**Kick-off: open charcoal barbecue on a two-wheeled cart**

Garden centres are asking us for a low-priced charcoal barbecue for families who cook on a patio or lawn and put it away afterwards. We plan 30,000 a year at a works cost of €25.

What it must do:

- Burn 2 kg of loose charcoal, about 9 litres, and keep cooking in a garden breeze.
- Offer at least 0.14 m² of cooking surface, with no gap over 20 mm, between 650 and 950 mm above the ground.
- Let the cook change the cooking height over a lit fire, by at least 90 mm in all and in steps of 40 mm or less, while 0.8 kg of finished food keeps warm.
- Bear 4 kg of food, which cooks seldom spread evenly. The cook, in gloves, must be able to lift the cooking surface away with the food on it.
- Let cold ash be emptied without tipping the barbecue.
- Give the cook two places within reach to put down 5 kg each, storage for 10 kg, and somewhere to hang at least three tools. It must not tip over under any of this.
- Roll with one person lifting no more than 50 N, unloaded.

Limits: 1,100 mm wide and 550 mm deep in use, and 10 kg. It will be rained on now and then.

We are a sheet-metal and wire shop. We have no machine for forming tube ends, and no room for a final assembly line. The buyer therefore builds it from a flat carton with common hand tools, and no piece may be longer than 650 mm.

# The design

**What the loads come to**

At 10 kg the cart is light, so the 5 kg put down beside the fire matters most for tipping. The food is 40 N on a surface that must also lift off. The 10 kg in storage belongs low down. The cost leaves no money for a lifting mechanism, and the carton rules out a tall one-piece frame.

**Fire in the middle, shelves at the sides**

A 212 mm shelf in front would take the depth from 462 mm, with the grate's handles, to 577 mm, past the limit. So the shelves go left and right. Outside the 570 mm frame, the width limit leaves 265 mm a side; the shelves use 212 mm, for 994 mm overall. A third shelf lies low between the legs.

All three are pine slats, 334 x 48 x 9 mm. Plain 0.8 mm steel sheets of the same extent would weigh about 1.9 kg against 0.9 kg, and bring the cart to about 10.6 kg, past the limit. The full 100 N on the middle of one slat gives 100 x 308 / 4 = 7,700 N mm, or 12 MPa, half the bending strength of C24 pine; the slats must be ordered to that grade.

**A frame that fits the carton**

Four straight posts would meet the bowl at its rounded corners, where there is nothing flat to bolt to. A tube hoop at each end instead lays a straight top run along the bowl's end wall, with two M5 screws 140 mm apart.

Hoop and legs in one piece would stand 697 mm tall, over the carton's 650 mm. I split them 575 mm above the ground, which leaves legs of 572 mm at most. Swaged ends would be the usual joint, but we can't form them. A separate spigot, 18 x 1.5 mm and 100 mm long, is spot welded into each hoop end and plugs into the leg. All frame tube is 20 x 0.8 mm S235.

Each shelf bracket has one screw above this joint and one below, 49 mm apart, so the same two screws pin the leg and carry the shelf. At worst, 50 N at the tip of one bracket gives 50 x 222 = 11.1 N m. That is 227 N on each screw and 50 MPa in the tube (section modulus 223 mm³).

Two folded rails of 1 mm steel join the legs below. Their flanges butt against the tubes, so one screw per leg keeps the cart square. A similar rail in front carries four tool hooks.

**Rolling it**

Two 140 mm polypropylene wheels turn on an 8 mm axle through the shorter legs. The lifting point is a cut-out in the farthest slat, 750 mm from the axle; it costs no extra piece. With 94 N acting about 260 mm from the axle, the lift is 94 x 260 / 750 = 33 N.

**Bowl, air and ash**

The bowl is drawn from 0.8 mm steel, 530 x 324 mm at its walls. Above its ledge it holds 59 mm x 0.168 m² = 9.9 litres, and the hopper adds about 2 above the charcoal plate. Coals lie against it, so it is enamelled. The plate under the fire is the only stainless piece: a stainless bowl would spend the budget where enamel does the job.

Ash falls through a 220 x 130 mm opening into a drawer on two runners. Lifting out the whole bowl would mean undoing the frame. Air enters over the drawer's flange, through a 2.8 mm gap: about 14 cm² at front and back together. Pulling the drawer out by more than 25 mm opens more. Embers can then drop past it towards the pine shelf, so a fixed tray of 0.6 mm steel, enamelled like the bowl, hangs between them. It is spot welded under the runners' lips before they go on the bowl. It reaches 11 mm past the opening at front and back, where it has 8 mm lips, and 15 mm at each side. The drawer passes 13 mm above its floor, clear of embers from the plate's 6 mm slots.

**Changing height over a lit fire**

A crank would need a screw, guides and a carriage close to the heat. The windshield is needed anyway, so its edges do the job. Each side has four notches 35 mm apart, and the back has four matching pairs of slots. A cross rod on the grate drops behind 9 mm lips, and two wire tongues enter one pair. The cook lifts, draws forward, and hangs the grate again.

The rod lies 24.5 mm ahead of the grate's middle, so a spread load presses the tongues down. If food sits at the front, the slots' upper edges hold them. A single tongue would be easier to steer over the fire, but with the food on a rear corner an estimated 15 N would lift the far end of the rod. So there are two, 304 mm apart. Food centred 50 mm from both edges then acts only 2.2 mm outside the line from the rod's end to the tongue: 40 x 2.2 = 88 N mm, against 11 x 233 = 2,560 N mm from the grate's own weight.

The grate is S355 wire: 3 mm bars at 19 mm pitch on a 5 mm frame, 496 x 326 mm. Two closed loops of 6 mm wire run from front to back, welded to the frame and the cross rod; each is a handle in front and a tongue behind. With 40 N of food and the grate's own 11 N, each loop takes 25.5 N about 210 mm from the hand: 25.5 x 210 / 2 legs / 21.2 mm³ = 126 MPa. Uneven food sets the wire: all of it at the back, 325 mm from the hand and in line with one handle, gives (40 x 325 + 5.5 x 210) / 2 / 21.2 = 334 MPa. In 5 mm wire it would be 577 MPa, past yield. Food on a rear corner asks for 6.5 mm; see the check.

A wire warming rack hooks over the windshield's back, which stands 75 mm higher than its ends. At the ends' height the rack would bar the fourth level, which leaves a range of 70 mm, and at the third it would leave only 0.12 m² for food. As it is, 44 mm stays free above the loops at the top level, and food 35 mm high can be drawn out under the rack. Raising the ends too would add another 0.2 kg.

**How the pieces are made**

At 30,000 a year, press tools pay.

- Bowl and drawer are drawn, with large plan corners, and pierced afterwards.
- Rails, runners, ember tray, charcoal plate and pull plate come from progressive dies, with bend radii of at least one thickness.
- Windshield panels are stamped and painted.
- Wirework is bent, resistance welded where wires cross, then chromed.
- Hoops are bent at 60 mm radius, and drilled after the spigots are in, so that the holes line up.
- Wheels and their white rings are moulded.
- Slats are sawn from planed stock.

We buy the screws, nuts, washers and rubber leg caps. There are 23 M5 and 28 M4 screws, each with a nut.

**Order of assembly**

We weld, coat, stake the wheel rings and fit the drawer's pull. The buyer caps the legs, bolts on the lower rails and slats, and fits axle and wheels. The windshield and hoops are bolted to the bowl on a table, and this unit plugs into the legs. Tool rail, brackets and side slats follow, then plate, drawer, rack and grate.

**Check against the brief**

- Charcoal: met, about 12 litres.
- Breeze: the windshield rises 223 mm above the rim along the back and 148 mm along the rear two-thirds of each end; to be tested, as is the draught.
- Cooking surface: met, 0.16 m² with 16 mm gaps, 728 to 833 mm above the ground, with the rack on or off.
- Height change: met, 105 mm in steps of 35 mm, with the rack on. At the top level, food over 35 mm high must lie in front of the rack.
- Keeping 0.8 kg warm: strength met in cold wire; all of it on one rack wire gives under 100 MPa, and a single hook carrying the whole rack would see about 260 of 355 MPa. Whether the food stays warm up there is to be tested.
- 4 kg of food: met, spread or gathered on a rear corner with its middle 50 mm from both edges. Steering the two tongues into their slots is to be tried in gloves.
- Lifting the loaded grate: met in cold wire with both hands, at 126 of 355 MPa for a spread load. All the food at the back in line with one handle gives 334, too near yield; the thicker wire named below brings it to 262. Missed with the food on a rear corner, its middle 50 mm from both edges: it lies 200 mm to the side of the grate's middle and 325 mm from the hand, so the near handle takes 40 x 352 / 304 = 46 N of it, and (46 x 325 + 5.5 x 210) / 2 / 21.2 = 380 MPa is past yield. The handles must be of 6.5 mm wire, (46 x 325 + 5.5 x 210) / 2 / 27.0 = 298 MPa, and their slots 7.5 mm high. Food midway between the loops gives the rod or frame at most 40 x 266 / 4 / 12.3 = 216 MPa, and five bars that share it 8 x 188 / 4 / 2.65 = 142 MPa. Hot wire yields sooner: the temperature of grate and rack over a full fire must be measured, and these sums set against the yield at that heat, before release. One hand alone would have to hold a twist of 51 x 152 = 7,750 N mm, so the instructions must call for both. The sag, an estimated 22 mm at worst in 6 mm wire and 16 mm in 6.5 mm, is to be tested.
- Ash: met without tipping the cart, but the drawer must be lifted over its stops with a hand beneath, and ash left on the shallow end slopes needs brushing in. What the ember tray has caught is brushed out over its front lip, with the drawer out.
- Shelves and storage: met; the bracket web sees about 40 MPa and the lower rail 24 MPa, where DC01 yields at 140 MPa or more.
- Tipping: met; 11.1 N m from a shelf's edge against about 24 N m from the cart's weight.
- Tools: met, four hooks.
- Rolling: met, 33 N.
- Size and mass: met as drawn, 994 x 462 mm and 9.6 kg. The thicker handles, 0.07 kg more, and the paint and enamel, an estimated 0.3 kg, must fit in the 0.44 kg left; to be weighed.
- Longest piece: met, 572 mm.
- Hand tools: met, with screwdriver, hex key and spanners. The lower rail and bowl screws clamp bare 0.8 mm tube, so overtightening dents it. This stays open: the tube needs sleeves at these eight screws, or the instructions a tightening limit found by trial.
- Rain: coatings and bare pine to be tested.
- €25: not costed. One tube size for hoops and legs, a single stainless piece, notches for a lifting gear and a grip cut into a slat all serve it.

**Next**

1. Draw the handles in 6.5 mm wire and their slots to suit; the model below still has 6 mm wire.
2. Try the two tongues and the loaded grate's sag, in gloves, and measure how hot grate and rack get over a full fire; these hold up the release, as hot food could fall.
3. Weigh a coated cart, and cost it.

design.py (build123d, millimetres) builds the pieces and their assembly, and ends with product, the parts list, where each made piece names the folder of its shop programs. Its other words: bodies: what moves as one, the first standing still; joins: how the copies of a body hold; joints: a tree, each at 0 in the pose drawn; after: joints that move first; holds_by: the pair that keeps a setting, or hand, or load; lifts_off: kept on by its weight, or free to be pulled out; stops: copies that meet at the end of a range; rolls: how it runs on the floor; order: each copy with the way it comes from, and how far; show: about six seconds of the product at work; set: formed after fitting; comes_out: pulls right out; slack: loose by nature, but captive; along: threaded on before the wire is fixed; carries: the load of its use; yearly: how many are made in a year; spec: the ratings, loads, sizes and flows of such a product; turn: leaves its place by turning. Part 1 of 2:

FILE: design.py
"""Open charcoal barbecue on a two-wheeled cart."""
from math import atan, copysign, cos, degrees, radians, sin, sqrt, tan

from build123d import *


# Fasteners
M5_HOLE, M4_HOLE = 5.5, 4.5
AXLE_WASHER_T = 1.6
SUNK_HEAD_D = 8.96  # ISO 10642 M4

# Tube frame
TUBE_D = 20
TUBE_WALL = 0.8
LEG_X, LEG_Y = 275, 155
TUBE_FACE = LEG_Y + TUBE_D / 2
HOOP_Z, HOOP_R = 690, 60
JOINT_Z = 575  # a leg meets its hoop behind the bracket
SHORT_LEG_Z = 40
LOW_SCREW_Z, MID_SCREW_Z, TOP_SCREW_Z = 150, 549, 598
BOWL_SCREW_Y = 70
SPIGOT_D, SPIGOT_WALL, SPIGOT_L, SPIGOT_CHAMFER = 18, 1.5, 100, 1
SPIGOT_Z = JOINT_Z - SPIGOT_L / 2
CAP_WALL, CAP_DEEP, CAP_SOLE = 1.8, 20, 3  # rubber cap for 20 mm round tube
CAP_BORE, CAP_RING_D, CAP_RING_H = 19.6, 19.2, 2  # it is stretched on, and grips by a ring

# Rails
RAIL_T, RAIL_H, RAIL_TOP = 1, 42, 21
RAIL_LIP, RAIL_TAB_H, RAIL_TAB_L = 6, 12, 15  # the lip widens to a tab at each end
RAIL_END = LEG_X + 11
RAIL_FLANGE_END = LEG_X - TUBE_D / 2  # flange and tab butt against each leg, above and below its screw, and keep the cart square
RAIL_EAR_H, RAIL_EAR_R = 37, 3
TOOL_RAIL_Z = MID_SCREW_Z + 2
HORN_W, HORN_OVER, HORN_R = 19.5, 8, 6  # the tool rail's ears run up behind the brackets, past the upper screws
HOOKS = [-152 + 78 * i for i in range(4)]
HOOK_W, HOOK_L, HOOK_GAP, HOOK_ROOT, HOOK_ANGLE, HOOK_R = 6, 25, 1.2, -13, 25, 2

# Shelf brackets, about the upper screw
BRACKET_T, BRACKET_L, BRACKET_TOP, BRACKET_TIP = 1, 222, 10, 19
BRACKET_LOBE, BRACKET_KNEE, BRACKET_KNEE_R, BRACKET_CORNER_R, BRACKET_TIP_R = 11, -32, 16, 8, 3
BRACKET_PITCH = TOP_SCREW_Z - MID_SCREW_Z
BRACKET_FLANGE, BRACKET_FLANGE_FROM = 24, 17
RIB_W, RIB_H, RIB_SLOPE = 3, 1.5, 2
RAIL_Y = TUBE_FACE + RAIL_T
BRACKET_Y = {-1: -RAIL_Y, 1: TUBE_FACE}  # in front they lie on the tool rail, at the back on the tube
SIDE_SHELF_Y = sum(BRACKET_Y.values()) / 2

# Slats
SLAT_L, SLAT_W, SLAT_T, SLAT_R = 334, 48, 9, 1
SLAT_HOLE_Y, SLAT_SINK_D = 154, 11
SLAT_HEAD_SUNK = (SLAT_SINK_D - SUNK_HEAD_D) / 2
LOW_SLATS = [77 * i for i in range(-3, 4)]
SIDE_SLATS = [60 + 69 * i for i in range(3)]  # from the leg
GRIP_L, GRIP_DEPTH, GRIP_R = 212, 25, 30
LOW_SHELF_Z, SIDE_SHELF_Z = LOW_SCREW_Z + RAIL_H / 2, TOP_SCREW_Z + BRACKET_TOP

# Wheels
WHEEL_R, WHEEL_W, WHEEL_WALL, WHEEL_SHOULDER = 70, 28, 2.5, 4
TREADS, TREAD_W, TREAD_DEPTH = 72, 2.6, 1
RING_R, DISH_R, RING_T, DISH_Z = 53, 38, 2, 16
HUB_R, HUB_IN, HUB_OUT, WHEEL_BORE = 7, -2, 20, 8.4
SPOKES, SPOKE_T, SPOKE_H = 8, 1.6, 3.5
PEGS, PEG_R, PEG_HOLE, PEG_D, PEG_HEAD_D, PEG_HEAD_H = 4, 46, 3.5, 3, 6, 1.4  # heat-staked inside the wheel
AXLE_D, AXLE_L, AXLE_HOLE, AXLE_CHAMFER = 8, 400, 8.5, 0.8
STUD_D, STUD_PITCH, RELIEF_D, RELIEF_W = 6, 1, 4.6, 2  # an M6 stud at each end of the axle
WHEEL_PLAY = 0.5
WHEEL_Y = TUBE_FACE + AXLE_WASHER_T + WHEEL_PLAY - HUB_IN
AXLE_SHOULDER = WHEEL_Y + HUB_OUT + WHEEL_PLAY  # the nut draws its washer against it and leaves the wheel free

# Fire bowl: half sizes, outside
SHEET = 0.8
BOWL_X, BOWL_Y, BOWL_R = LEG_X - TUBE_D / 2, 162, 50
RIM_Z, RIM_W, RIM_LIP, RIM_R = 717, 15, 6, 3
LEDGE_Z, LEDGE_W, LEDGE_R = 657, 18, 12
FLOOR_Z, FLOOR_X, FLOOR_Y, FLOOR_R, HOPPER_BLEND = 627, 150, 108, 24, 8
OPENING = (220, 130, 6)  # ash falls through it

# Charcoal plate: it spans the hopper, and stands on four feet whose toes reach into the opening's corners
PLATE_L, PLATE_W, PLATE_R, PLATE_H, PLATE_T = 350, 234, 28, 9, 0.8
PLATE_SLOT_L, PLATE_SLOT_W, PLATE_GRID = 50, 6, (20, 66, 17, 3)
PLATE_RIB_L, PLATE_RIB_W, PLATE_RIB_H, PLATE_RIB_R = 196, 4, 2.4, 1.5
FOOT_W, FOOT_GAP, TOE_L, TOE_PLAY = 12, 1.2, 5, 1
FOOT_X, FOOT_Y = OPENING[0] / 2 - OPENING[2], OPENING[1] / 2 - TOE_PLAY

# Ash drawer: half sizes, outside
DRAWER_X, DRAWER_Y, DRAWER_R, DRAWER_H, DRAWER_DRAFT = 123, 83, 22, 21, 10
DRAWER_FLANGE, DRAWER_BLEND, DRAWER_TRAVEL = 7, 2.5, 125
WING_W, WING_R = 9, 4  # a wing on each side of the flange runs between the runner's two stops
PASS_W, PASS_H, PASS_R = 16, 6, 2  # notches in the back wall pass the charcoal plate's toes
RUNNER_L, RUNNER_H, RUNNER_TOP, RUNNER_LIP, RUNNER_PLAY = 192, 4.4, 10, 14.5, 0.7  # Z strips
MOUTH_L, MOUTH_W, MOUTH_CHAMFER, MOUTH_ANGLE = 9, 12, 5, 20  # the lip's ends are flared and tapered
STOP_X, STOP_Y, STOP_W, STOP_L, STOP_H = -6.2, 70, 6, 5, 2  # half dimples, a ramp on the way in and a square face on the way out; they lie well under the bowl's floor, so they catch a tilted drawer too
DRAWER_Z = FLOOR_Z - RUNNER_H + SHEET  # underside of its flange
WING_X = DRAWER_X + DRAWER_FLANGE + WING_W
RUNNER_X = WING_X + RUNNER_PLAY
TRAY_L, TRAY_H, TRAY_LIP, TRAY_T = 152, 34, 8, 0.6  # the ember tray hangs under the runners' lips, and catches what falls past the drawer
TRAY_X, TRAY_FLANGE = RUNNER_X - RUNNER_LIP, 12.8
PULL_L, PULL_H, PULL_R, PULL_SCREW_X, PULL_DOWN = 104, 13, 2, 43, 10
CLIP_L, CLIP_R, CLIP_LEAF, CLIP_RELIEF, CLIP_Y = 54, 2, 8, 1.5, 1
BAIL_D, BAIL_W, BAIL_H, BAIL_R = 3.5, 66, 15, 5

# Windshield
SHIELD_TOP, SHIELD_BOTTOM, SHIELD_FRONT, SHIELD_CORNER = 865, 698, -45, 2  # the notches lie ahead of the grate's centre of mass, so that it rests on its tongues
BACK_TOP, BACK_CORNER = 940, 8  # the back stands higher than the sides, and holds the rack clear of food on the grate's top level
SHIELD_X, SHIELD_Y, SHIELD_R = BOWL_X - SHEET, BOWL_Y - SHEET, 50
BACK_X, LAP_X, LAP_SCREW_X = BOWL_X - BOWL_R, 195, 205
SHIELD_LOW_Z, SHIELD_HIGH_Z, SIDE_SCREW_Y = 705.5, 858, SHIELD_FRONT + 10
LEVELS = [725 + 35 * i for i in range(4)]
SLOT_L, SLOT_H = 50, 7
NOTCH_LIP, NOTCH_W, NOTCH_DROP, NOTCH_H = 5, 7, 9, 18
SPIT_Y, SPIT_W, SPIT_EYE, SPIT_Z = -6, 6, 13, (766, 844)

# Cooking grate, about the middle of its frame wire
GRATE_X, GRATE_FRONT, GRATE_BACK, GRATE_R = 248, -175, 151, 35
FRAME_D, BAR_D = 5, 3
BUTT_GAP = 0.2  # the ends of the frame and of each handle are butt welded, but drawn apart like the bail's
SET_DOWN = 0.04
BAR_PITCH, BARS_A_SIDE = 19, 12
BAR_Z = (FRAME_D + BAR_D) / 2 - SET_DOWN
TONGUE_Y = SHIELD_Y + 28  # each handle runs on through the grate as a closed loop, whose far end is a tongue in the back's slot
ROD_Y, ROD_X, ROD_LOOP_R, ROD_RETURN, ROD_STEP = SHIELD_FRONT + NOTCH_LIP + NOTCH_W / 2, 278, 14, 240, (230, 244)
HANDLE_BAR, HANDLE_D, HANDLE_R, HANDLE_TIP = 8, 6, 16, -259  # it takes the places of the bars on either side of this one
HANDLE_X = HANDLE_BAR * BAR_PITCH
GRATE_Z = LEVELS[1] - FRAME_D / 2
GRATE_TILT, GRATE_HEEL = 2.9, (0, SHIELD_Y, LEVELS[1])  # tilted so far, the cross rod clears the notches' lips
GRATE_OUT = (0, -cos(radians(GRATE_TILT)), sin(radians(GRATE_TILT)))

# Warming rack, about the middle of its top rail's height and its wires' backs
RACK_X, RACK_PITCH, RACK_WIRES, RACK_WIRE_D, RACK_RAIL_D = 223, 16.25, 26, 2.5, 4
RACK_Y, RACK_Z = SHIELD_Y - SHEET - RACK_WIRE_D / 2, 918
RACK_BACK, RACK_DEPTH, RACK_FRONT, RACK_R = 32, 74, 18, 6  # its floor has no fall, so that the loaded grate passes under it at every level
RACK_LEAN = 3.2  # it hangs forward in its hooks, with its heel against the windshield
RACK_HOOK_R, RACK_HOOK_L, RACK_STUB = 3.5, 8, 10
RACK_HOOKS, RACK_STUBS = (3, 6, 19, 22), (4, 5, 20, 21)
RACK_OFFSET = (RACK_WIRE_D + RACK_RAIL_D) / 2 - SET_DOWN
CURL, CURL_TAIL = 70, 1  # the wires' ends are turned over the rails

UP = (Align.CENTER, Align.CENTER, Align.MIN)
SIDES = (-1, 1)
CORNERS = [(sx, sy) for sx in SIDES for sy in SIDES]


def trace(corners, close=False):
    """A line through corners (x, y, [z,] radius), each rounded by its own radius."""
    points, stops = [Vector(*c[:-1]) for c in corners], []
    for i, (p, corner) in enumerate(zip(points, corners)):
        a, b = (points[i - 1] - p).normalized(), (points[(i + 1) % len(points)] - p).normalized()
        r, half = corner[-1], radians(a.get_angle(b)) / 2
        stops.append((p + a * (r / tan(half)), p + (a + b).normalized() * (r / sin(half) - r), p + b * (r / tan(half))) if r else (p,))
    with BuildLine() as line:
        for i, stop in enumerate(stops):
            if (i or close) and (stops[i - 1][-1] - stop[0]).length > 1e-6:
                Line(stops[i - 1][-1], stop[0])
            if len(stop) == 3:
                ThreePointArc(*stop)
    return line.wire()


def outline(corners):
    return Face(trace(corners, close=True))


def bent(corners, d, wall=0):
    """Wire or tube bent along corners (x, y, z, radius)."""
    start, ahead = Vector(*corners[0][:3]), Vector(*corners[1][:3])
    with BuildPart() as piece:
        with BuildSketch(Plane(start, z_dir=ahead - start)):
            Circle(d / 2)
            if wall:
                Circle(d / 2 - wall, mode=Mode.SUBTRACT)
        sweep(path=trace(corners))
    return piece.part


def channel(length, width, legs, t):
    """A strip along y whose edges are bent up at a radius of one thickness; legs: their heights at -x and +x."""
    w = width / 2
    section = [(-w, legs[0], 0), (-w, 0, 2 * t), (w, 0, 2 * t), (w, legs[1], 0), (w - t, legs[1], 0), (w - t, t, t), (t - w, t, t), (t - w, legs[0], 0)]
    with BuildPart() as piece:
        with BuildSketch(Plane.XZ):
            add(outline(section))
        extrude(amount=length / 2, both=True)
    return piece.part


def tab(corners, t, r, angle):
    """Sheet that leaves the origin along +x, is bent down by angle, and runs on to the outline of corners."""
    y0, y1 = corners[0][1], corners[-1][1]
    with BuildPart() as piece:
        with BuildSketch(Plane.YZ):
            with Locations(((y0 + y1) / 2, t / 2)):
                Rectangle(abs(y1 - y0), t)
        revolve(axis=Axis((0, 0, -r), (0, 1, 0)), revolution_arc=angle)
        with BuildSketch(Plane(Pos(0, 0, -r) * Rot(0, angle, 0) * Pos(0, 0, r))):
            add(outline(corners))
        extrude(amount=t)
    return piece.part


def at_height(part, z):
    return [e for e in part.edges() if abs(e.bounding_box().min.Z - z) + abs(e.bounding_box().max.Z - z) < 0.01]


def face_at(part, z):
    return min(part.faces().filter_by(Plane.XY), key=lambda f: abs(f.center().Z - z))


# ---- Cart

HOOP_PATH = [(0, -LEG_Y, JOINT_Z - HOOP_Z, 0), (0, -LEG_Y, 0, HOOP_R), (0, LEG_Y, 0, HOOP_R), (0, LEG_Y, JOINT_Z - HOOP_Z, 0)]
# A straight tube: the heights of its ends on the cart, and its cross holes (height, size)
LEG_HOLES = [(LOW_SCREW_Z, M5_HOLE), (MID_SCREW_Z, M5_HOLE)]
LONG_LEG = (CAP_SOLE, JOINT_Z, LEG_HOLES)
SHORT_LEG = (SHORT_LEG_Z, JOINT_Z, [(WHEEL_R, AXLE_HOLE), *LEG_HOLES])
SPIGOT = (SPIGOT_Z, SPIGOT_Z + SPIGOT_L, [(MID_SCREW_Z, M5_HOLE), (TOP_SCREW_Z, M5_HOLE)])


def make_hoop():
    with BuildPart() as hoop:
        add(bent(HOOP_PATH, TUBE_D, TUBE_WALL))
        with Locations(Plane.XZ), Locations((0, TOP_SCREW_Z - HOOP_Z)):
            Hole(M5_HOLE / 2)
        with Locations(Plane.YZ), GridLocations(2 * BOWL_SCREW_Y, 0, 2, 1):
            Hole(M5_HOLE / 2)
    return hoop.part


def drilled_tube(foot, top, holes, d=TUBE_D, wall=TUBE_WALL):
    with BuildPart() as tube:
        with BuildSketch():
            Circle(d / 2)
            Circle(d / 2 - wall, mode=Mode.SUBTRACT)
        extrude(amount=top - foot)
        for z, hole in holes:
            with Locations(Plane.XZ), Locations((0, z - foot)):
                Hole(hole / 2)
    return tube.part


def make_long_leg():
    return drilled_tube(*LONG_LEG)


def make_short_leg():
    return drilled_tube(*SHORT_LEG)


def make_spigot():
    with BuildPart() as spigot:
        add(drilled_tube(*SPIGOT, SPIGOT_D, SPIGOT_WALL))
        chamfer([face_at(spigot.part, z).outer_wire().edge() for z in (0, SPIGOT_L)], SPIGOT_CHAMFER)
    return spigot.part


def rail(screw_x):
    """A channel along y with a flat ear at each end; +x is up on the cart, +z inward."""
    with BuildPart() as piece:
        add(channel(2 * RAIL_FLANGE_END, RAIL_H, (RAIL_TAB_H, RAIL_TOP), RAIL_T))
        with Locations((-RAIL_H / 2, 0, RAIL_LIP)):
            Box(4 * RAIL_T, 2 * (RAIL_FLANGE_END - RAIL_TAB_L), RAIL_TAB_H, align=UP, mode=Mode.SUBTRACT)
        with BuildSketch():
            RectangleRounded(RAIL_EAR_H, 2 * RAIL_END, RAIL_EAR_R)
        extrude(amount=RAIL_T)
        with Locations((screw_x, -LEG_X), (screw_x, LEG_X)):
            Hole(M5_HOLE / 2)
    return piece.part


RAIL_SLAT_HOLE = RAIL_Y - SLAT_HOLE_Y


def make_lower_rail():
    with BuildPart() as piece:
        add(rail(0))
        with Locations(Plane.YZ.offset(RAIL_H / 2)), Locations([(y, RAIL_SLAT_HOLE) for y in LOW_SLATS]):
            Hole(M4_HOLE / 2, 2 * RAIL_T)
    return piece.part


def tongue(length, width):
    """A strip from the origin along +x with a round end."""
    return [(0, -width / 2, 0), (length, -width / 2, 0.45 * width), (length, width / 2, 0.45 * width), (0, width / 2, 0)]


HOOK_BEND = radians(HOOK_ANGLE) * (HOOK_R + 0.43 * RAIL_T)  # bend allowance
HORN_SCREW = TOP_SCREW_Z - TOOL_RAIL_Z


def make_tool_rail():
    roots = [(HOOK_ROOT, y) for y in HOOKS]
    with BuildPart() as piece:
        add(rail(MID_SCREW_Z - TOOL_RAIL_Z))
        with BuildSketch():
            with Locations([(HORN_SCREW + HORN_OVER, s * (RAIL_END - HORN_W / 2)) for s in SIDES]):
                RectangleRounded(HORN_SCREW, HORN_W, HORN_R, align=(Align.MAX, Align.CENTER))
            with Locations([(HORN_SCREW, s * LEG_X) for s in SIDES]):
                Circle(M5_HOLE / 2, mode=Mode.SUBTRACT)
        extrude(amount=RAIL_T)
        with BuildSketch():
            with Locations(roots):
                add(outline(tongue(HOOK_L + HOOK_GAP, HOOK_W + 2 * HOOK_GAP)))
        extrude(amount=RAIL_T, mode=Mode.SUBTRACT)
        with Locations(roots):
            add(tab(tongue(HOOK_L - HOOK_BEND, HOOK_W), RAIL_T, HOOK_R, HOOK_ANGLE))
    return piece.part


BRACKET_TANGENT = BRACKET_TOP - 2 * BRACKET_T
BRACKET_SLAT_HOLE = SIDE_SHELF_Y + SLAT_HOLE_Y - BRACKET_Y[1]


def bracket_outline(inset, tip):
    """The web's edge, set in by inset and running out to x = tip."""
    lobe, top = BRACKET_LOBE - inset, BRACKET_TANGENT + min(0, 1 - inset / 1.5)
    slope = (BRACKET_TOP - BRACKET_TIP - BRACKET_KNEE) / (BRACKET_L - BRACKET_LOBE)
    under = lambda x: BRACKET_KNEE + inset + slope * (x - BRACKET_LOBE)
    return [(-lobe, -BRACKET_PITCH - lobe, lobe), (lobe, -BRACKET_PITCH - lobe, lobe), (lobe, under(lobe), BRACKET_KNEE_R + inset),
            (tip, under(tip), BRACKET_TIP_R), (tip, top, 0), (-lobe, top, BRACKET_CORNER_R - inset / 2)]


def bracket_field(z):
    """The sunk field inside the rib, from its floor at z up to the rib's face."""
    with BuildPart() as field:
        for inset, height in ((RIB_W + RIB_SLOPE, z), (RIB_W, z + RIB_H)):
            with BuildSketch(Plane.XY.offset(height)):
                add(outline(bracket_outline(inset, BRACKET_L + 20)))
        loft(ruled=True)
    return field.part


def make_bracket_a():
    t, face = BRACKET_T, RIB_H + BRACKET_T
    flange = [(BRACKET_TANGENT, face, 0), (BRACKET_TOP, face, 2 * t), (BRACKET_TOP, face - BRACKET_FLANGE, 0),
              (BRACKET_TOP - t, face - BRACKET_FLANGE, 0), (BRACKET_TOP - t, RIB_H, t), (BRACKET_TANGENT, RIB_H, 0)]
    with BuildPart() as bracket:
        with BuildSketch(Plane.XY.offset(RIB_H)):
            add(outline(bracket_outline(0, BRACKET_L)))
        extrude(amount=t)
        add(bracket_field(0))
        add(bracket_field(t), mode=Mode.SUBTRACT)
        split(bisect_by=Plane.YZ.offset(BRACKET_L), keep=Keep.BOTTOM)
        with BuildSketch(Plane.YZ.offset(BRACKET_FLANGE_FROM)):
            add(outline(flange))
        extrude(amount=BRACKET_L - BRACKET_FLANGE_FROM)
        with Locations((0, 0), (0, -BRACKET_PITCH)):
            Hole(M5_HOLE / 2)
        with Locations(Plane.ZX.offset(BRACKET_TOP)), Locations([(BRACKET_SLAT_HOLE, x) for x in SIDE_SLATS]):
            Hole(M4_HOLE / 2, 2 * t)
    return bracket.part


def make_bracket_b():
    return mirror(make_bracket_a(), Plane.YZ)


def make_slat():
    with BuildPart() as slat:
        with BuildSketch(Plane.XZ):
            RectangleRounded(SLAT_W, SLAT_T, SLAT_R, align=(Align.CENTER, Align.MIN))
        extrude(amount=SLAT_L / 2, both=True)
        with Locations((0, -SLAT_HOLE_Y, SLAT_T), (0, SLAT_HOLE_Y, SLAT_T)):
            CounterSinkHole(M4_HOLE / 2, SLAT_SINK_D / 2, counter_sink_angle=90)
    return slat.part


def make_grip_slat():
    with BuildPart() as slat:
        add(make_slat())
        with BuildSketch():
            with Locations((GRIP_DEPTH - SLAT_W / 2, 0)):
                RectangleRounded(3 * GRIP_R, GRIP_L, GRIP_R, align=(Align.MAX, Align.CENTER))
        extrude(amount=SLAT_T, mode=Mode.SUBTRACT)
    return slat.part


def make_axle():
    end, stud, relief = AXLE_L / 2, STUD_D / 2, AXLE_SHOULDER + RELIEF_W
    with BuildPart() as axle:
        with BuildSketch(Plane.XZ):
            Polygon((0, 0), (AXLE_D / 2, 0), (AXLE_D / 2, AXLE_SHOULDER), (RELIEF_D / 2, AXLE_SHOULDER), (RELIEF_D / 2, relief), (stud, relief),
                    (stud, end - AXLE_CHAMFER), (stud - AXLE_CHAMFER, end), (0, end), align=None)
        revolve(axis=Axis.Z)
        mirror(about=Plane.XY)
    return axle.part


RING_Z = WHEEL_W - RING_T

def make_wheel():
    """Open toward the leg at z = 0, and parted round the middle of its tread; 0.4 is the draft of each wall."""
    r, w, t, draft = WHEEL_R, WHEEL_W, WHEEL_WALL, 0.4
    bore, seat = WHEEL_BORE / 2, RING_R + 0.6
    section = [(bore + draft / 2, HUB_IN, 0), (HUB_R - draft, HUB_IN, 0), (HUB_R, DISH_Z - t, 0.8), (DISH_R + t - 1, DISH_Z - t, 2), (DISH_R + t - draft, RING_Z - t, 0.8),
               (seat + t - 1, RING_Z - t, 0.8), (seat + t + 1, w - t, 0.8), (r - t - 0.5, w - t, 1.8), (r - t, 0, 0), (r - draft, 0, 1),
               (r, w / 2, 0), (r - draft, w, WHEEL_SHOULDER), (seat + 0.1, w, 0), (seat, RING_Z, 0), (DISH_R, RING_Z, 0),
               (DISH_R - draft, DISH_Z, 0.8), (HUB_R, DISH_Z, 0.8), (HUB_R - 0.1, HUB_OUT, 0), (bore + 0.1, HUB_OUT, 0), (bore, DISH_Z - t / 2, 0)]
    with BuildPart() as groove:
        for z, grow in ((1, 0), (w / 2 + 0.5, draft)):
            with BuildSketch(Plane.XY.offset(z)):
                with Locations((r - TREAD_DEPTH - grow, 0)):
                    Rectangle(3, TREAD_W + 2 * grow, align=(Align.MIN, Align.CENTER))
        loft()
        mirror(about=Plane.XY)
    with BuildPart() as spoke:
        for r0, r1, top in ((HUB_R - 1, DISH_R + 0.5, DISH_Z + SPOKE_H), (DISH_R - SPOKE_H, DISH_R + 0.5, RING_Z - 1)):
            with BuildSketch(Plane.XY.offset(DISH_Z - 0.5)):
                with Locations(((r0 + r1) / 2, 0)):
                    Rectangle(r1 - r0, SPOKE_T)
            extrude(amount=top - DISH_Z + 0.5, taper=1)
    with BuildPart() as rib:  # inner ribs
        for r0, top in ((HUB_R - 1.5, DISH_Z - t + 0.5), (DISH_R + 1, RING_Z - t + 0.5), (seat + 2, w - t + 0.5)):
            with BuildSketch(Plane.XY.offset(2)):
                with Locations(((r0 + r - t + 0.2) / 2, 0)):
                    Rectangle(r - t + 0.2 - r0, 1)
            extrude(amount=top - 2, taper=-0.55)
    with BuildPart() as wheel:
        with BuildSketch(Plane.XZ):
            add(outline(section))
        revolve(axis=Axis.Z)
        with PolarLocations(0, SPOKES):
            add(spoke.part)
        with PolarLocations(0, SPOKES, 180 / SPOKES):
            add(rib.part)
        with PolarLocations(PEG_R, PEGS):
            Hole(PEG_HOLE / 2)
        with Locations((0, 0, w / 2)), PolarLocations(0, TREADS):
            add(groove.part, mode=Mode.SUBTRACT)
    return wheel.part


def pegged_ring(peg_length):
    with BuildPart() as ring:
        with BuildSketch():
            Circle(RING_R)
            Circle(DISH_R, mode=Mode.SUBTRACT)
        extrude(amount=RING_T, taper=2)
        fillet(at_height(ring.part, RING_T), 0.8)
        with BuildSketch():
            with PolarLocations(PEG_R, PEGS):
                Circle(PEG_D / 2)
        extrude(amount=-peg_length, taper=0.6)
    return ring.part


def make_wheel_ring():
    with BuildPart() as ring:
        add(pegged_ring(WHEEL_WALL))
        with BuildSketch(Plane.XY.offset(-WHEEL_WALL)):
            with PolarLocations(PEG_R, PEGS):
                Circle(PEG_HEAD_D / 2)
        extrude(amount=-PEG_HEAD_H)
        fillet(at_height(ring.part, -WHEEL_WALL - PEG_HEAD_H), PEG_HEAD_H / 2)
    return ring.part


# ---- Fire bowl and ash drawer

HOPPER_H = LEDGE_Z - FLOOR_Z
BOWL_SCREWS = [(s * BOWL_X, y, HOOP_Z) for s in SIDES for y in (-BOWL_SCREW_Y, BOWL_SCREW_Y)]
SIDE_SCREWS = [(s * BOWL_X, SIDE_SCREW_Y, SHIELD_LOW_Z) for s in SIDES]
BACK_SCREWS = [(x, BOWL_Y, SHIELD_LOW_Z) for x in (-LAP_SCREW_X, 0, LAP_SCREW_X)]
LAP_SCREWS = [(s * LAP_SCREW_X, SHIELD_Y, SHIELD_HIGH_Z) for s in SIDES]


def bowl_form(k):
    """All that lies above the bowl's underside (k = 0) or above its inside (k = SHEET); the floor's underside is z = 0."""
    rim, ledge = RIM_Z - FLOOR_Z - SHEET + k, HOPPER_H + k
    plan = lambda out: RectangleRounded(2 * (BOWL_X + out), 2 * (BOWL_Y + out), BOWL_R + out, mode=Mode.PRIVATE)
    with BuildPart() as form:
        with BuildSketch(Plane.XY.offset(k)):
            RectangleRounded(2 * FLOOR_X - k / 3, 2 * FLOOR_Y - k / 1.5, FLOOR_R)
        with BuildSketch(Plane.XY.offset(ledge)):
            RectangleRounded(2 * (BOWL_X - LEDGE_W) - k / 3, 2 * (BOWL_Y - LEDGE_W) - k / 1.5, BOWL_R - LEDGE_W)
        loft(ruled=True)
        fillet(at_height(form.part, k), HOPPER_BLEND - k)
        with BuildSketch(Plane.XY.offset(ledge)):
            add(plan(-k))
        extrude(amount=rim - ledge)
        with BuildSketch(Plane.XY.offset(rim)):
            add(plan(2 * RIM_W))
        extrude(amount=RIM_W)
        with BuildSketch(Plane.XY.offset(rim)):
            add(plan(2 * RIM_W))
            add(plan(RIM_W - SHEET + k), mode=Mode.SUBTRACT)
        extrude(amount=RIM_Z - RIM_LIP - FLOOR_Z - rim)
        fillet(at_height(form.part, rim), RIM_R + k)
        step = face_at(form.part, ledge)
        fillet(step.outer_wire().edges(), LEDGE_R - k)
        fillet(step.inner_wires()[0].edges(), HOPPER_BLEND + k)
    return form.part


def make_bowl():
    with BuildPart() as bowl:
        add(bowl_form(0))
        add(bowl_form(SHEET), mode=Mode.SUBTRACT)
        with BuildSketch():
            RectangleRounded(*OPENING)
        extrude(amount=2 * SHEET, mode=Mode.SUBTRACT)
        for screws, way in ((BOWL_SCREWS + SIDE_SCREWS, (1, 0, 0)), (BACK_SCREWS, (0, 1, 0))):
            with Locations([Plane((x, y, z - FLOOR_Z), z_dir=way) for x, y, z in screws]):
                Cylinder(M5_HOLE / 2, 4 * SHEET, mode=Mode.SUBTRACT)
    return bowl.part


FOOT_BEND = radians(90) * 1.38 * PLATE_T  # bend allowance
HEEL_L = PLATE_H - PLATE_T
# A foot beyond its bend, with the toe on the -y side; the window that it is cut from; the slots that keep clear of it
FOOT = [(0, -FOOT_W / 2, 0), (HEEL_L + TOE_L, -FOOT_W / 2, 1.5), (HEEL_L + TOE_L, 0, 1.5), (HEEL_L, 0, 0.5), (HEEL_L, FOOT_W / 2, 1), (0, FOOT_W / 2, 0)]
WINDOW_L, WINDOW_W = FOOT_BEND + HEEL_L + TOE_L + FOOT_GAP, FOOT_W + 2 * FOOT_GAP
WINDOW = [(0, -WINDOW_W / 2, 0), (WINDOW_L, -WINDOW_W / 2, 2), (WINDOW_L, WINDOW_W / 2, 2), (0, WINDOW_W / 2, 0)]
PLATE_SLOTS = [(x, y) for x, y, _ in (p.position for p in GridLocations(*PLATE_GRID)) if abs(y) < 1 or not -PLATE_SLOT_W < abs(x) - FOOT_X < WINDOW_L + PLATE_SLOT_W]
PLATE_RIBS = [s * PLATE_GRID[1] / 2 for s in SIDES]


def make_charcoal_plate():
    with BuildPart() as rib:
        with BuildSketch():
            RectangleRounded(PLATE_RIB_L + 2 * PLATE_RIB_H, PLATE_RIB_W + 2 * PLATE_RIB_H, PLATE_RIB_R + PLATE_RIB_H)
        extrude(amount=PLATE_RIB_H, taper=45)
    with BuildPart() as plate:
        with BuildSketch():
            RectangleRounded(PLATE_L, PLATE_W, PLATE_R)
            with Locations(PLATE_SLOTS):
                SlotOverall(PLATE_SLOT_L, PLATE_SLOT_W, rotation=90, mode=Mode.SUBTRACT)
        extrude(amount=PLATE_T)
        for z, mode in ((PLATE_T, Mode.ADD), (0, Mode.SUBTRACT)):
            with Locations([(0, y, z) for y in PLATE_RIBS]):
                add(rib.part, mode=mode)
        for sx, sy in CORNERS:
            root = Pos(sx * FOOT_X, sy * FOOT_Y) * Rot(0, 0, 90 - 90 * sx)
            with BuildSketch():
                add(root * outline(WINDOW))
            extrude(amount=PLATE_T, mode=Mode.SUBTRACT)
            add(root * tab([(u, sx * sy * v, r) for u, v, r in FOOT], PLATE_T, PLATE_T, 90))
    return plate.part


MOUTH_Y = RUNNER_L / 2 - MOUTH_L
MOUTH_BEND = radians(MOUTH_ANGLE) * 1.38 * SHEET  # bend allowance


def make_runner():
    """The origin lies on the bowl's underside, over the inner face of the web; the lip points to -x."""
    t, h, reach = SHEET, RUNNER_H, MOUTH_L - MOUTH_BEND
    section = [(RUNNER_TOP, 0, 0), (0, 0, 2 * t), (0, t - h, t), (-RUNNER_LIP, t - h, 0), (-RUNNER_LIP, -h, 0), (t, -h, 2 * t), (t, -t, t), (RUNNER_TOP, -t, 0)]
    mouth = [(0, -MOUTH_W, 0), (reach, -MOUTH_W, 1), (reach, -MOUTH_CHAMFER, 1), (0, 0, 0)]
    with BuildPart() as stop:
        with BuildSketch(Plane.YZ):
            Polygon((0, 0), (STOP_L, 0), (0, STOP_H), align=None)
        extrude(amount=STOP_W / 2, both=True)
        with BuildSketch(Plane.XZ):
            Trapezoid(STOP_W, STOP_H, 45, align=(Align.CENTER, Align.MIN))
        extrude(amount=-STOP_L, mode=Mode.INTERSECT)
    with BuildPart() as runner:
        with BuildSketch(Plane.XZ):
            add(outline(section))
        extrude(amount=-RUNNER_L / 2)
        with Locations((3 * t, MOUTH_Y, -h)):
            Box(2 * RUNNER_LIP, MOUTH_L, h, align=(Align.MAX, Align.MIN, Align.MIN), mode=Mode.SUBTRACT)
        add(Pos(-RUNNER_LIP, MOUTH_Y, -h) * Rot(0, 0, 90) * tab(mouth, t, t, MOUTH_ANGLE))
        add(Pos(STOP_X, STOP_Y, t - h) * stop.part)
        add(Pos(STOP_X, STOP_Y, -h) * stop.part, mode=Mode.SUBTRACT)
        mirror(about=Plane.XZ)
    return runner.part


def make_ember_tray():
    """The origin lies on its underside; its sides are flanged outward, and its ends turned up."""
    t, h, w, out = TRAY_T, TRAY_H, TRAY_X, TRAY_X + TRAY_FLANGE
    section = [(out, h, 0), (w, h, 2 * t), (w, t, t), (-w, t, t), (-w, h, 2 * t), (-out, h, 0),
               (-out, h - t, 0), (-w - t, h - t, t), (-w - t, 0, 2 * t), (w + t, 0, 2 * t), (w + t, h - t, t), (out, h - t, 0)]
    with BuildPart() as tray:
        with BuildSketch(Plane.XZ):
            add(outline(section))
        extrude(amount=TRAY_L / 2 - 2 * t, both=True)
        add(Rot(0, 0, 90) * channel(2 * (w - 2 * t), TRAY_L, (TRAY_LIP, TRAY_LIP), t))
    return tray.part


def drawer_form(k):
    """All that lies above the drawer's underside (k = 0) or above its inside (k = SHEET); the flange's underside is z = 0."""
    inset = k * (1 - sin(radians(DRAWER_DRAFT))) / cos(radians(DRAWER_DRAFT))
    with BuildPart() as form:
        with BuildSketch(Plane.XY.offset(k)):
            RectangleRounded(2 * (DRAWER_X - inset), 2 * (DRAWER_Y - inset), DRAWER_R - inset)
        extrude(amount=-DRAWER_H, taper=DRAWER_DRAFT)
        with BuildSketch(Plane.XY.offset(k)):
            RectangleRounded(2 * (DRAWER_X + DRAWER_FLANGE), 2 * (DRAWER_Y + DRAWER_FLANGE), DRAWER_R + DRAWER_FLANGE)
            with Locations((0, DRAWER_TRAVEL / 2)):
                RectangleRounded(2 * WING_X, 2 * STOP_Y - DRAWER_TRAVEL, WING_R)
        extrude(amount=DRAWER_FLANGE)
        fillet(face_at(form.part, k).inner_wires()[0].edges(), DRAWER_BLEND + k)
        fillet(at_height(form.part, k - DRAWER_H), DRAWER_BLEND + SHEET - k)
    return form.part


# The middle of the drawer's front wall: x along it, y up it, z out of it
PULL_PLACE = Pos(0, -DRAWER_Y, 0) * Rot(90 + DRAWER_DRAFT, 0, 0) * Pos(0, -PULL_DOWN, 0)


def make_drawer():
    with BuildPart() as drawer:
        add(drawer_form(0))
        add(drawer_form(SHEET), mode=Mode.SUBTRACT)
        with Locations(PULL_PLACE), GridLocations(2 * PULL_SCREW_X, 0, 2, 1):
            Cylinder(M4_HOLE / 2, 4 * SHEET, mode=Mode.SUBTRACT)
        with BuildSketch(Plane.XZ):
            with Locations([(s * FOOT_X, SHEET) for s in SIDES]):
                RectangleRounded(PASS_W, 2 * PASS_H, PASS_R)
        extrude(amount=-DRAWER_Y - DRAWER_FLANGE, mode=Mode.SUBTRACT)
    return drawer.part


def make_pull_plate():
    """Its middle is folded up into a clip for the bail, which the drawer's flange closes."""
    deep, top = 2 * (CLIP_R + SHEET), CLIP_Y + CLIP_LEAF
    clip = [(CLIP_Y, 0, 0), (CLIP_Y - deep / 2, 0, deep / 2), (CLIP_Y - deep / 2, deep, deep / 2), (top, deep, 0),
            (top, deep - SHEET, 0), (CLIP_Y - CLIP_R, deep - SHEET, CLIP_R), (CLIP_Y - CLIP_R, SHEET, CLIP_R), (CLIP_Y, SHEET, 0)]
    with BuildPart() as plate:
        with BuildSketch():
            RectangleRounded(PULL_L, PULL_H, PULL_R)
            with Locations((0, CLIP_Y)):
                Rectangle(CLIP_L + 2 * CLIP_RELIEF, PULL_H, align=(Align.CENTER, Align.MAX), mode=Mode.SUBTRACT)
            with GridLocations(2 * PULL_SCREW_X, 0, 2, 1):
                Circle(M4_HOLE / 2, mode=Mode.SUBTRACT)
        extrude(amount=SHEET)
        with BuildSketch(Plane.YZ):
            add(outline(clip))
        extrude(amount=CLIP_L / 2, both=True)
    return plate.part


def ring_path(x, y0, y1, r, joint=0):
    """A closed frame whose ends are butted in its y1 side."""
    return [(joint + BUTT_GAP / 2, y1, 0, 0), (x, y1, 0, r), (x, y0, 0, r), (-x, y0, 0, r), (-x, y1, 0, r), (joint - BUTT_GAP / 2, y1, 0, 0)]


BAIL_PATH = ring_path(BAIL_W / 2, -BAIL_H, 0, BAIL_R)


def make_bail():
    return bent(BAIL_PATH, BAIL_D)


# ---- Windshield

def make_shield_back():
    with BuildPart() as back:
        with BuildSketch():
            with Locations((0, (BACK_TOP + SHIELD_BOTTOM) / 2 - SHIELD_BOTTOM)):
                RectangleRounded(2 * BACK_X, BACK_TOP - SHIELD_BOTTOM, BACK_CORNER)
            with Locations([(s * HANDLE_X, z + SLOT_H / 2 - SHIELD_BOTTOM) for s in SIDES for z in LEVELS]):
                SlotOverall(SLOT_L, SLOT_H, mode=Mode.SUBTRACT)
            with Locations([(x, z - SHIELD_BOTTOM) for x, _, z in BACK_SCREWS + LAP_SCREWS]):
                Circle(M5_HOLE / 2, mode=Mode.SUBTRACT)
        extrude(amount=SHEET)
    return back.part


def notched_edge():
    """A side's front edge from top to bottom: corners (from the edge, height, radius)."""
    back = NOTCH_LIP + NOTCH_W
    notch = [(0, NOTCH_H, 1), (back, NOTCH_H, 3), (back, 0, 3), (NOTCH_LIP, 0, 3), (NOTCH_LIP, NOTCH_DROP, 2), (0, NOTCH_DROP, 2)]
    return [(0, SHIELD_TOP - SHIELD_BOTTOM, SHIELD_CORNER), *[(u, z + v - SHIELD_BOTTOM, r) for z in LEVELS[::-1] for u, v, r in notch], (0, 0, SHIELD_CORNER)]


SIDE_DEPTH, SIDE_RETURN = SHIELD_Y - SHEET - SHIELD_FRONT, SHIELD_X - LAP_X


def make_shield_right():
    """The origin is its lower front corner, outside."""
    d, t, high = SIDE_DEPTH, SHEET, SHIELD_TOP - SHIELD_BOTTOM
    plan = [(0, 0, 0), (0, d, SHIELD_R), (-SIDE_RETURN, d, 0), (-SIDE_RETURN, d - t, 0), (-t, d - t, SHIELD_R - t), (-t, 0, 0)]
    with BuildPart() as side:
        with BuildSketch():
            add(outline(plan))
        extrude(amount=high)
        with BuildSketch(Plane.YZ):
            add(outline([*notched_edge(), (d, 0, 0), (d, high, 0)]))
            with Locations((SIDE_SCREW_Y - SHIELD_FRONT, SHIELD_LOW_Z - SHIELD_BOTTOM)):
                Circle(M5_HOLE / 2, mode=Mode.SUBTRACT)
            foot, eye = [(SPIT_Y - SHIELD_FRONT, z - SHIELD_BOTTOM) for z in SPIT_Z]
            SlotArc(Edge.make_line(foot, eye), SPIT_W, mode=Mode.SUBTRACT)
            with Locations(eye):
                Circle(SPIT_EYE / 2, mode=Mode.SUBTRACT)
        extrude(amount=-SIDE_RETURN, mode=Mode.INTERSECT)
        with Locations(Plane.XZ), Locations([(LAP_SCREW_X - SHIELD_X, z - SHIELD_BOTTOM) for z in (SHIELD_LOW_Z, SHIELD_HIGH_Z)]):
            Hole(M5_HOLE / 2)
    return side.part


def make_shield_left():
    return mirror(make_shield_right(), Plane.YZ)


# ---- Wirework

def straight(length):
    return [(0, 0, 0, 0), (0, length, 0, 0)]


def rack_floor(x, back_y, front_y):
    return [(x, back_y, -RACK_BACK, RACK_R), (x, front_y, -RACK_BACK, RACK_R)]


def curl(y, z):
    """The end of an upright rack wire at y, round the rail that lies in front of it at z."""
    rise = RACK_OFFSET * tan(radians(CURL / 2))
    tail = rise + CURL_TAIL
    return [(0, y, z + rise, RACK_OFFSET), (0, y - tail * sin(radians(CURL)), z + rise + tail * cos(radians(CURL)), 0)]


BAR_FROM = GRATE_FRONT - 1
ROD_END = [(ROD_STEP[0], 0, 0, 8), (ROD_STEP[1], 0, FRAME_D, 8), (ROD_X, 0, FRAME_D, ROD_LOOP_R), (ROD_X, -2 * ROD_LOOP_R, FRAME_D, ROD_LOOP_R), (ROD_RETURN, -2 * ROD_LOOP_R, FRAME_D, 0)]
RACK_WIRE = rack_floor(0, 0, -RACK_DEPTH) + curl(-RACK_DEPTH, -RACK_FRONT)
RACK_END_Y = (RACK_RAIL_D - RACK_WIRE_D) / 2 - RACK_DEPTH
RACK_END = [(RACK_X, -RACK_OFFSET, 0, RACK_R), *rack_floor(RACK_X, -RACK_OFFSET, RACK_END_Y), (RACK_X, RACK_END_Y, RACK_RAIL_D / 2 - RACK_FRONT, 0)]
RACK = Pos(0, RACK_Y, RACK_Z + RACK_R - RACK_BACK) * Rot(RACK_LEAN, 0, 0) * Pos(0, 0, RACK_BACK - RACK_R)
HOOK_SEAT = (RACK.inverse() * Pos(0, SHIELD_Y, BACK_TOP)).position
HOOK_TOP = HOOK_SEAT.Z - sqrt((RACK_HOOK_R - RACK_WIRE_D / 2) ** 2 - (HOOK_SEAT.Y - RACK_HOOK_R) ** 2) + RACK_HOOK_R

GRATE_FRAME_PATH = ring_path(GRATE_X, GRATE_FRONT, GRATE_BACK, GRATE_R, 2.5 * BAR_PITCH)
GRATE_BAR_PATH = straight(GRATE_BACK + 1 - BAR_FROM)
CROSS_ROD_PATH = [(-x, y, z, r) for x, y, z, r in ROD_END[::-1]] + ROD_END
HANDLE_PATH = ring_path(BAR_PITCH, HANDLE_TIP, TONGUE_Y, HANDLE_R)
RACK_FRAME_PATH = [(-x, y, z, r) for x, y, z, r in RACK_END[::-1]] + RACK_END
RACK_RAIL_PATH = straight(2 * RACK_X + RACK_RAIL_D)
RACK_WIRE_PATH = curl(0, 0)[::-1] + RACK_WIRE
RACK_STUB_PATH = [(0, 0, RACK_STUB, 0), *RACK_WIRE]
RACK_HOOK_PATH = [(0, 2 * RACK_HOOK_R, HOOK_TOP - RACK_HOOK_L, 0), (0, 2 * RACK_HOOK_R, HOOK_TOP, RACK_HOOK_R), (0, 0, HOOK_TOP, RACK_HOOK_R), *RACK_WIRE]


def make_grate_frame():
    return bent(GRATE_FRAME_PATH, FRAME_D)


def make_grate_bar():
    return bent(GRATE_BAR_PATH, BAR_D)


def make_cross_rod():
    return bent(CROSS_ROD_PATH, FRAME_D)


def make_handle():
    return bent(HANDLE_PATH, HANDLE_D)


def make_rack_frame():
    return bent(RACK_FRAME_PATH, RACK_RAIL_D)


def make_rack_rail():
    return bent(RACK_RAIL_PATH, RACK_RAIL_D)


def make_rack_wire():
    return bent(RACK_WIRE_PATH, RACK_WIRE_D)


def make_rack_stub():
    return bent(RACK_STUB_PATH, RACK_WIRE_D)


def make_rack_hook():
    return bent(RACK_HOOK_PATH, RACK_WIRE_D)


# ---- Bought parts

def cross_recess(screw, d, top):
    with BuildPart() as piece:
        add(screw)
        with BuildSketch(Plane.XY.offset(top)):
            Rectangle(d, d / 5)
            Rectangle(d / 5, d)
        extrude(amount=-0.4 * d, mode=Mode.SUBTRACT)
    return piece.part


def make_pan_screw(d, length, head_d, head_h):
    with BuildPart() as screw:
        Cylinder(head_d / 2, head_h, align=UP)
        fillet(at_height(screw.part, head_h), 0.55 * head_h)
        with BuildSketch():
            Circle(d / 2)
        extrude(amount=-length)
        chamfer(at_height(screw.part, -length), 0.12 * d)
    return cross_recess(screw.part, d, head_h)


def make_sunk_screw(d=4, length=16, head_d=SUNK_HEAD_D):
    with BuildPart() as screw:
        with BuildSketch(Plane.XZ):
            Polygon((0, 0), (0, -length), (d / 2 - 0.4, -length), (d / 2, 0.4 - length), (d / 2, (d - head_d) / 2), (head_d / 2, 0), align=None)
        revolve(axis=Axis.Z)
        with BuildSketch():
            RegularPolygon(1.25, 6, major_radius=False)
        extrude(amount=-1.5, mode=Mode.SUBTRACT)
    return screw.part

def make_flange_nut(d, flats, high, flange_d):
    with BuildPart() as nut:
        with BuildSketch():
            RegularPolygon(flats / 2, 6, major_radius=False)
        extrude(amount=high)
        Cylinder(flange_d / 2, d / 5, align=UP)
        with Locations((0, 0, d / 5)):
            Cone(flange_d / 2, flats / 2 - 0.1, 0.22 * (flange_d - flats), align=UP)
        Hole(d / 2)
    return nut.part


def make_lock_nut(d=6, flats=10, hexagon=5.2, high=7):
    with BuildPart() as nut:
        with BuildSketch():
            RegularPolygon(flats / 2, 6, major_radius=False)
        extrude(amount=hexagon)
        Cylinder(flats / 2 - 0.4, high, align=UP)
        fillet(at_height(nut.part, high), 0.9)
        Hole(d / 2)
    return nut.part

def make_washer(bore, d, t):
    with BuildPart() as washer:
        Cylinder(d / 2, t, align=UP)
        Hole(bore / 2)
    return washer.part


def make_cap():
    with BuildPart() as cap:
        with Locations((0, 0, -CAP_DEEP)):
            Cylinder(TUBE_D / 2 + CAP_WALL, CAP_DEEP + CAP_SOLE, align=UP)
            Cylinder(CAP_BORE / 2, CAP_DEEP, align=UP, mode=Mode.SUBTRACT)
        with Locations((0, 0, -CAP_DEEP / 2)):
            add(make_washer(CAP_RING_D, TUBE_D, CAP_RING_H))
        fillet(at_height(cap.part, CAP_SOLE), 0.8 * CAP_WALL)
    return cap.part


# ---- Places on the cart

def facing(at, way, x_dir=None):
    return Plane(origin=at, x_dir=x_dir, z_dir=way).location


SLAT_PLACES = [(x, 0, LOW_SHELF_Z) for x in LOW_SLATS] + [(s * (LEG_X + x), SIDE_SHELF_Y, SIDE_SHELF_Z) for s in SIDES for x in SIDE_SLATS]
BARS = [i * BAR_PITCH for i in range(-BARS_A_SIDE, BARS_A_SIDE + 1) if abs(abs(i) - HANDLE_BAR) != 1]
RACK_PLACES = [RACK * Pos((i - (RACK_WIRES - 1) / 2) * RACK_PITCH, 0, 0) for i in range(RACK_WIRES)]
PULL = Pos(0, 0, DRAWER_Z) * PULL_PLACE
BAIL_AT = (PULL * Pos(0, CLIP_Y, SHEET + CLIP_R)).position
# Each screw: the place under its head, or at the top of a sunk one, and the thickness from there to its nut
LONG_SCREWS = ([(facing((sx * LEG_X, sy * RAIL_Y, LOW_SCREW_Z), (0, sy, 0)), RAIL_T + TUBE_D) for sx, sy in CORNERS]
               + [(facing((sx * LEG_X, BRACKET_Y[sy] + sy * BRACKET_T, z), (0, sy, 0)), BRACKET_T + RAIL_T * (sy < 0) + TUBE_D) for z in (MID_SCREW_Z, TOP_SCREW_Z) for sx, sy in CORNERS]
               + [(facing((x + copysign(TUBE_D, x), y, z), (x, 0, 0)), TUBE_D + SHEET) for x, y, z in BOWL_SCREWS])
SHORT_SCREWS = ([(facing(p, (p[0], 0, 0)), 2 * SHEET) for p in SIDE_SCREWS] + [(facing(p, (0, 1, 0)), (3 if p[0] else 2) * SHEET) for p in BACK_SCREWS]
                + [(facing(p, (0, 1, 0)), 2 * SHEET) for p in LAP_SCREWS])
SLAT_SCREWS = [(Pos(x, y + s * SLAT_HOLE_Y, z + SLAT_T - SLAT_HEAD_SUNK), SLAT_T - SLAT_HEAD_SUNK + RAIL_T) for x, y, z in SLAT_PLACES for s in SIDES]
PULL_SCREWS = [(PULL * Pos(s * PULL_SCREW_X, 0, SHEET), 2 * SHEET) for s in SIDES]


def behind(screws):
    return [place * Pos(0, 0, -grip) * Rot(180, 0, 0) for place, grip in screws]


if __name__ == "__main__":
    hoop, long_leg, short_leg, spigot, cap = make_hoop(), make_long_leg(), make_short_leg(), make_spigot(), make_cap()
    lower_rail, bracket_a, bracket_b, slat = make_lower_rail(), make_bracket_a(), make_bracket_b(), make_slat()
    wheel, ring, runner = make_wheel(), make_wheel_ring(), make_runner()
    bar, handle = make_grate_bar(), make_handle()
    rack_wire, rack_stub, rack_hook = make_rack_wire(), make_rack_stub(), make_rack_hook()
    long_screw, short_screw, pull_screw, slat_screw = make_pan_screw(5, 30, 9.5, 3.7), make_pan_screw(5, 10, 9.5, 3.7), make_pan_screw(4, 8, 8, 3.1), make_sunk_screw()
    nut_m5, nut_m4, lock_nut = make_flange_nut(5, 8, 5, 11.8), make_flange_nut(4, 7, 4.6, 10), make_lock_nut()
    axle_washer, hub_washer = make_washer(8.4, 16, AXLE_WASHER_T), make_washer(6.4, 12, AXLE_WASHER_T)
    on_axle = lambda s, y: facing((-LEG_X, s * y, WHEEL_R), (0, s, 0), (1, 0, 0))
    on_hoop = lambda sx, sy: facing((sx * LEG_X, BRACKET_Y[sy], TOP_SCREW_Z), (0, sy, 0), (-sy, 0, 0))
    grate, across = Pos(0, 0, GRATE_Z), Rot(0, 0, -90)
    assembly = Compound(children=[
        *[Pos(LEG_X, s * LEG_Y, CAP_SOLE) * long_leg for s in SIDES],  # Long leg
        *[Pos(-LEG_X, s * LEG_Y, SHORT_LEG_Z) * short_leg for s in SIDES],  # Short leg
        *[facing((x, s * LEG_Y, z), (0, 0, -1)) * cap for x, z in ((LEG_X, CAP_SOLE), (-LEG_X, SHORT_LEG_Z)) for s in SIDES],  # Leg cap
        *[Pos(sx * LEG_X, sy * LEG_Y, SPIGOT_Z) * spigot for sx, sy in CORNERS],  # Spigot
        *[Pos(s * LEG_X, 0, HOOP_Z) * hoop for s in SIDES],  # Hoop
        *[facing((0, s * RAIL_Y, LOW_SCREW_Z), (0, -s, 0), (0, 0, 1)) * lower_rail for s in SIDES],  # Lower rail
        facing((0, -RAIL_Y, TOOL_RAIL_Z), (0, 1, 0), (0, 0, 1)) * make_tool_rail(),  # Tool rail-1
        *[on_hoop(s, -s) * bracket_a for s in SIDES],  # Bracket A
        *[on_hoop(s, s) * bracket_b for s in SIDES],  # Bracket B
        *[Pos(p) * slat for p in SLAT_PLACES[:-1]],  # Slat
        Pos(SLAT_PLACES[-1]) * make_grip_slat(),  # Grip slat-1
        on_axle(1, 0) * make_axle(),  # Axle-1
        *[on_axle(s, WHEEL_Y) * wheel for s in SIDES],  # Wheel
        *[on_axle(s, WHEEL_Y + RING_Z) * ring for s in SIDES],  # Wheel ring
        *[on_axle(s, TUBE_FACE) * axle_washer for s in SIDES],  # Axle washer
        *[on_axle(s, AXLE_SHOULDER) * hub_washer for s in SIDES],  # Hub washer
        *[on_axle(s, AXLE_SHOULDER + AXLE_WASHER_T) * lock_nut for s in SIDES],  # Axle nut
        Pos(0, 0, FLOOR_Z) * make_bowl(),  # Bowl-1
        *[Pos(s * RUNNER_X, 0, FLOOR_Z) * Rot(0, 0, 90 - 90 * s) * runner for s in SIDES],  # Runner
        Pos(0, 0, FLOOR_Z - RUNNER_H - TRAY_H) * make_ember_tray(),  # Ember tray-1
        Pos(0, 0, FLOOR_Z + SHEET + PLATE_H) * make_charcoal_plate(),  # Charcoal plate-1
        Pos(0, 0, DRAWER_Z) * make_drawer(),  # Ash drawer-1
        PULL * make_pull_plate(),  # Pull plate-1
        Pos(BAIL_AT) * Rot(90, 0, 0) * make_bail(),  # Bail-1
        Pos(0, SHIELD_Y, SHIELD_BOTTOM) * Rot(90, 0, 0) * make_shield_back(),  # Windshield back-1
        Pos(-SHIELD_X, SHIELD_FRONT, SHIELD_BOTTOM) * make_shield_left(),  # Windshield left-1
        Pos(SHIELD_X, SHIELD_FRONT, SHIELD_BOTTOM) * make_shield_right(),  # Windshield right-1
        grate * make_grate_frame(),  # Grate frame-1
        grate * Pos(0, ROD_Y, 0) * make_cross_rod(),  # Cross rod-1
        *[grate * Pos(x, BAR_FROM, BAR_Z) * bar for x in BARS],  # Grate bar
        *[grate * Pos(s * HANDLE_X, 0, (FRAME_D + HANDLE_D) / 2 - SET_DOWN) * handle for s in SIDES],  # Grate handle
        RACK * make_rack_frame(),  # Rack frame-1
        RACK * Pos(-RACK_X - RACK_RAIL_D / 2, -RACK_DEPTH - RACK_OFFSET, -RACK_FRONT) * across * make_rack_rail(),  # Rack rail-1
        *[place * rack_wire for i, place in enumerate(RACK_PLACES) if i not in RACK_HOOKS + RACK_STUBS],  # Rack wire
        *[RACK_PLACES[i] * rack_stub for i in RACK_STUBS],  # Rack long wire
        *[RACK_PLACES[i] * rack_hook for i in RACK_HOOKS],  # Rack hook
        *[place * long_screw for place, _ in LONG_SCREWS],  # Frame screw
        *[place * short_screw for place, _ in SHORT_SCREWS],  # Windshield screw
        *[place * slat_screw for place, _ in SLAT_SCREWS],  # Slat screw
        *[place * pull_screw for place, _ in PULL_SCREWS],  # Pull screw
        *[place * nut_m5 for place in behind(LONG_SCREWS + SHORT_SCREWS)],  # Nut M5
        *[place * nut_m4 for place in behind(SLAT_SCREWS + PULL_SCREWS)],  # Nut M4
    ])


def copies(name, first, last=None):
    return [f"{name}-{i}" for i in range(first, (last or first) + 1)]
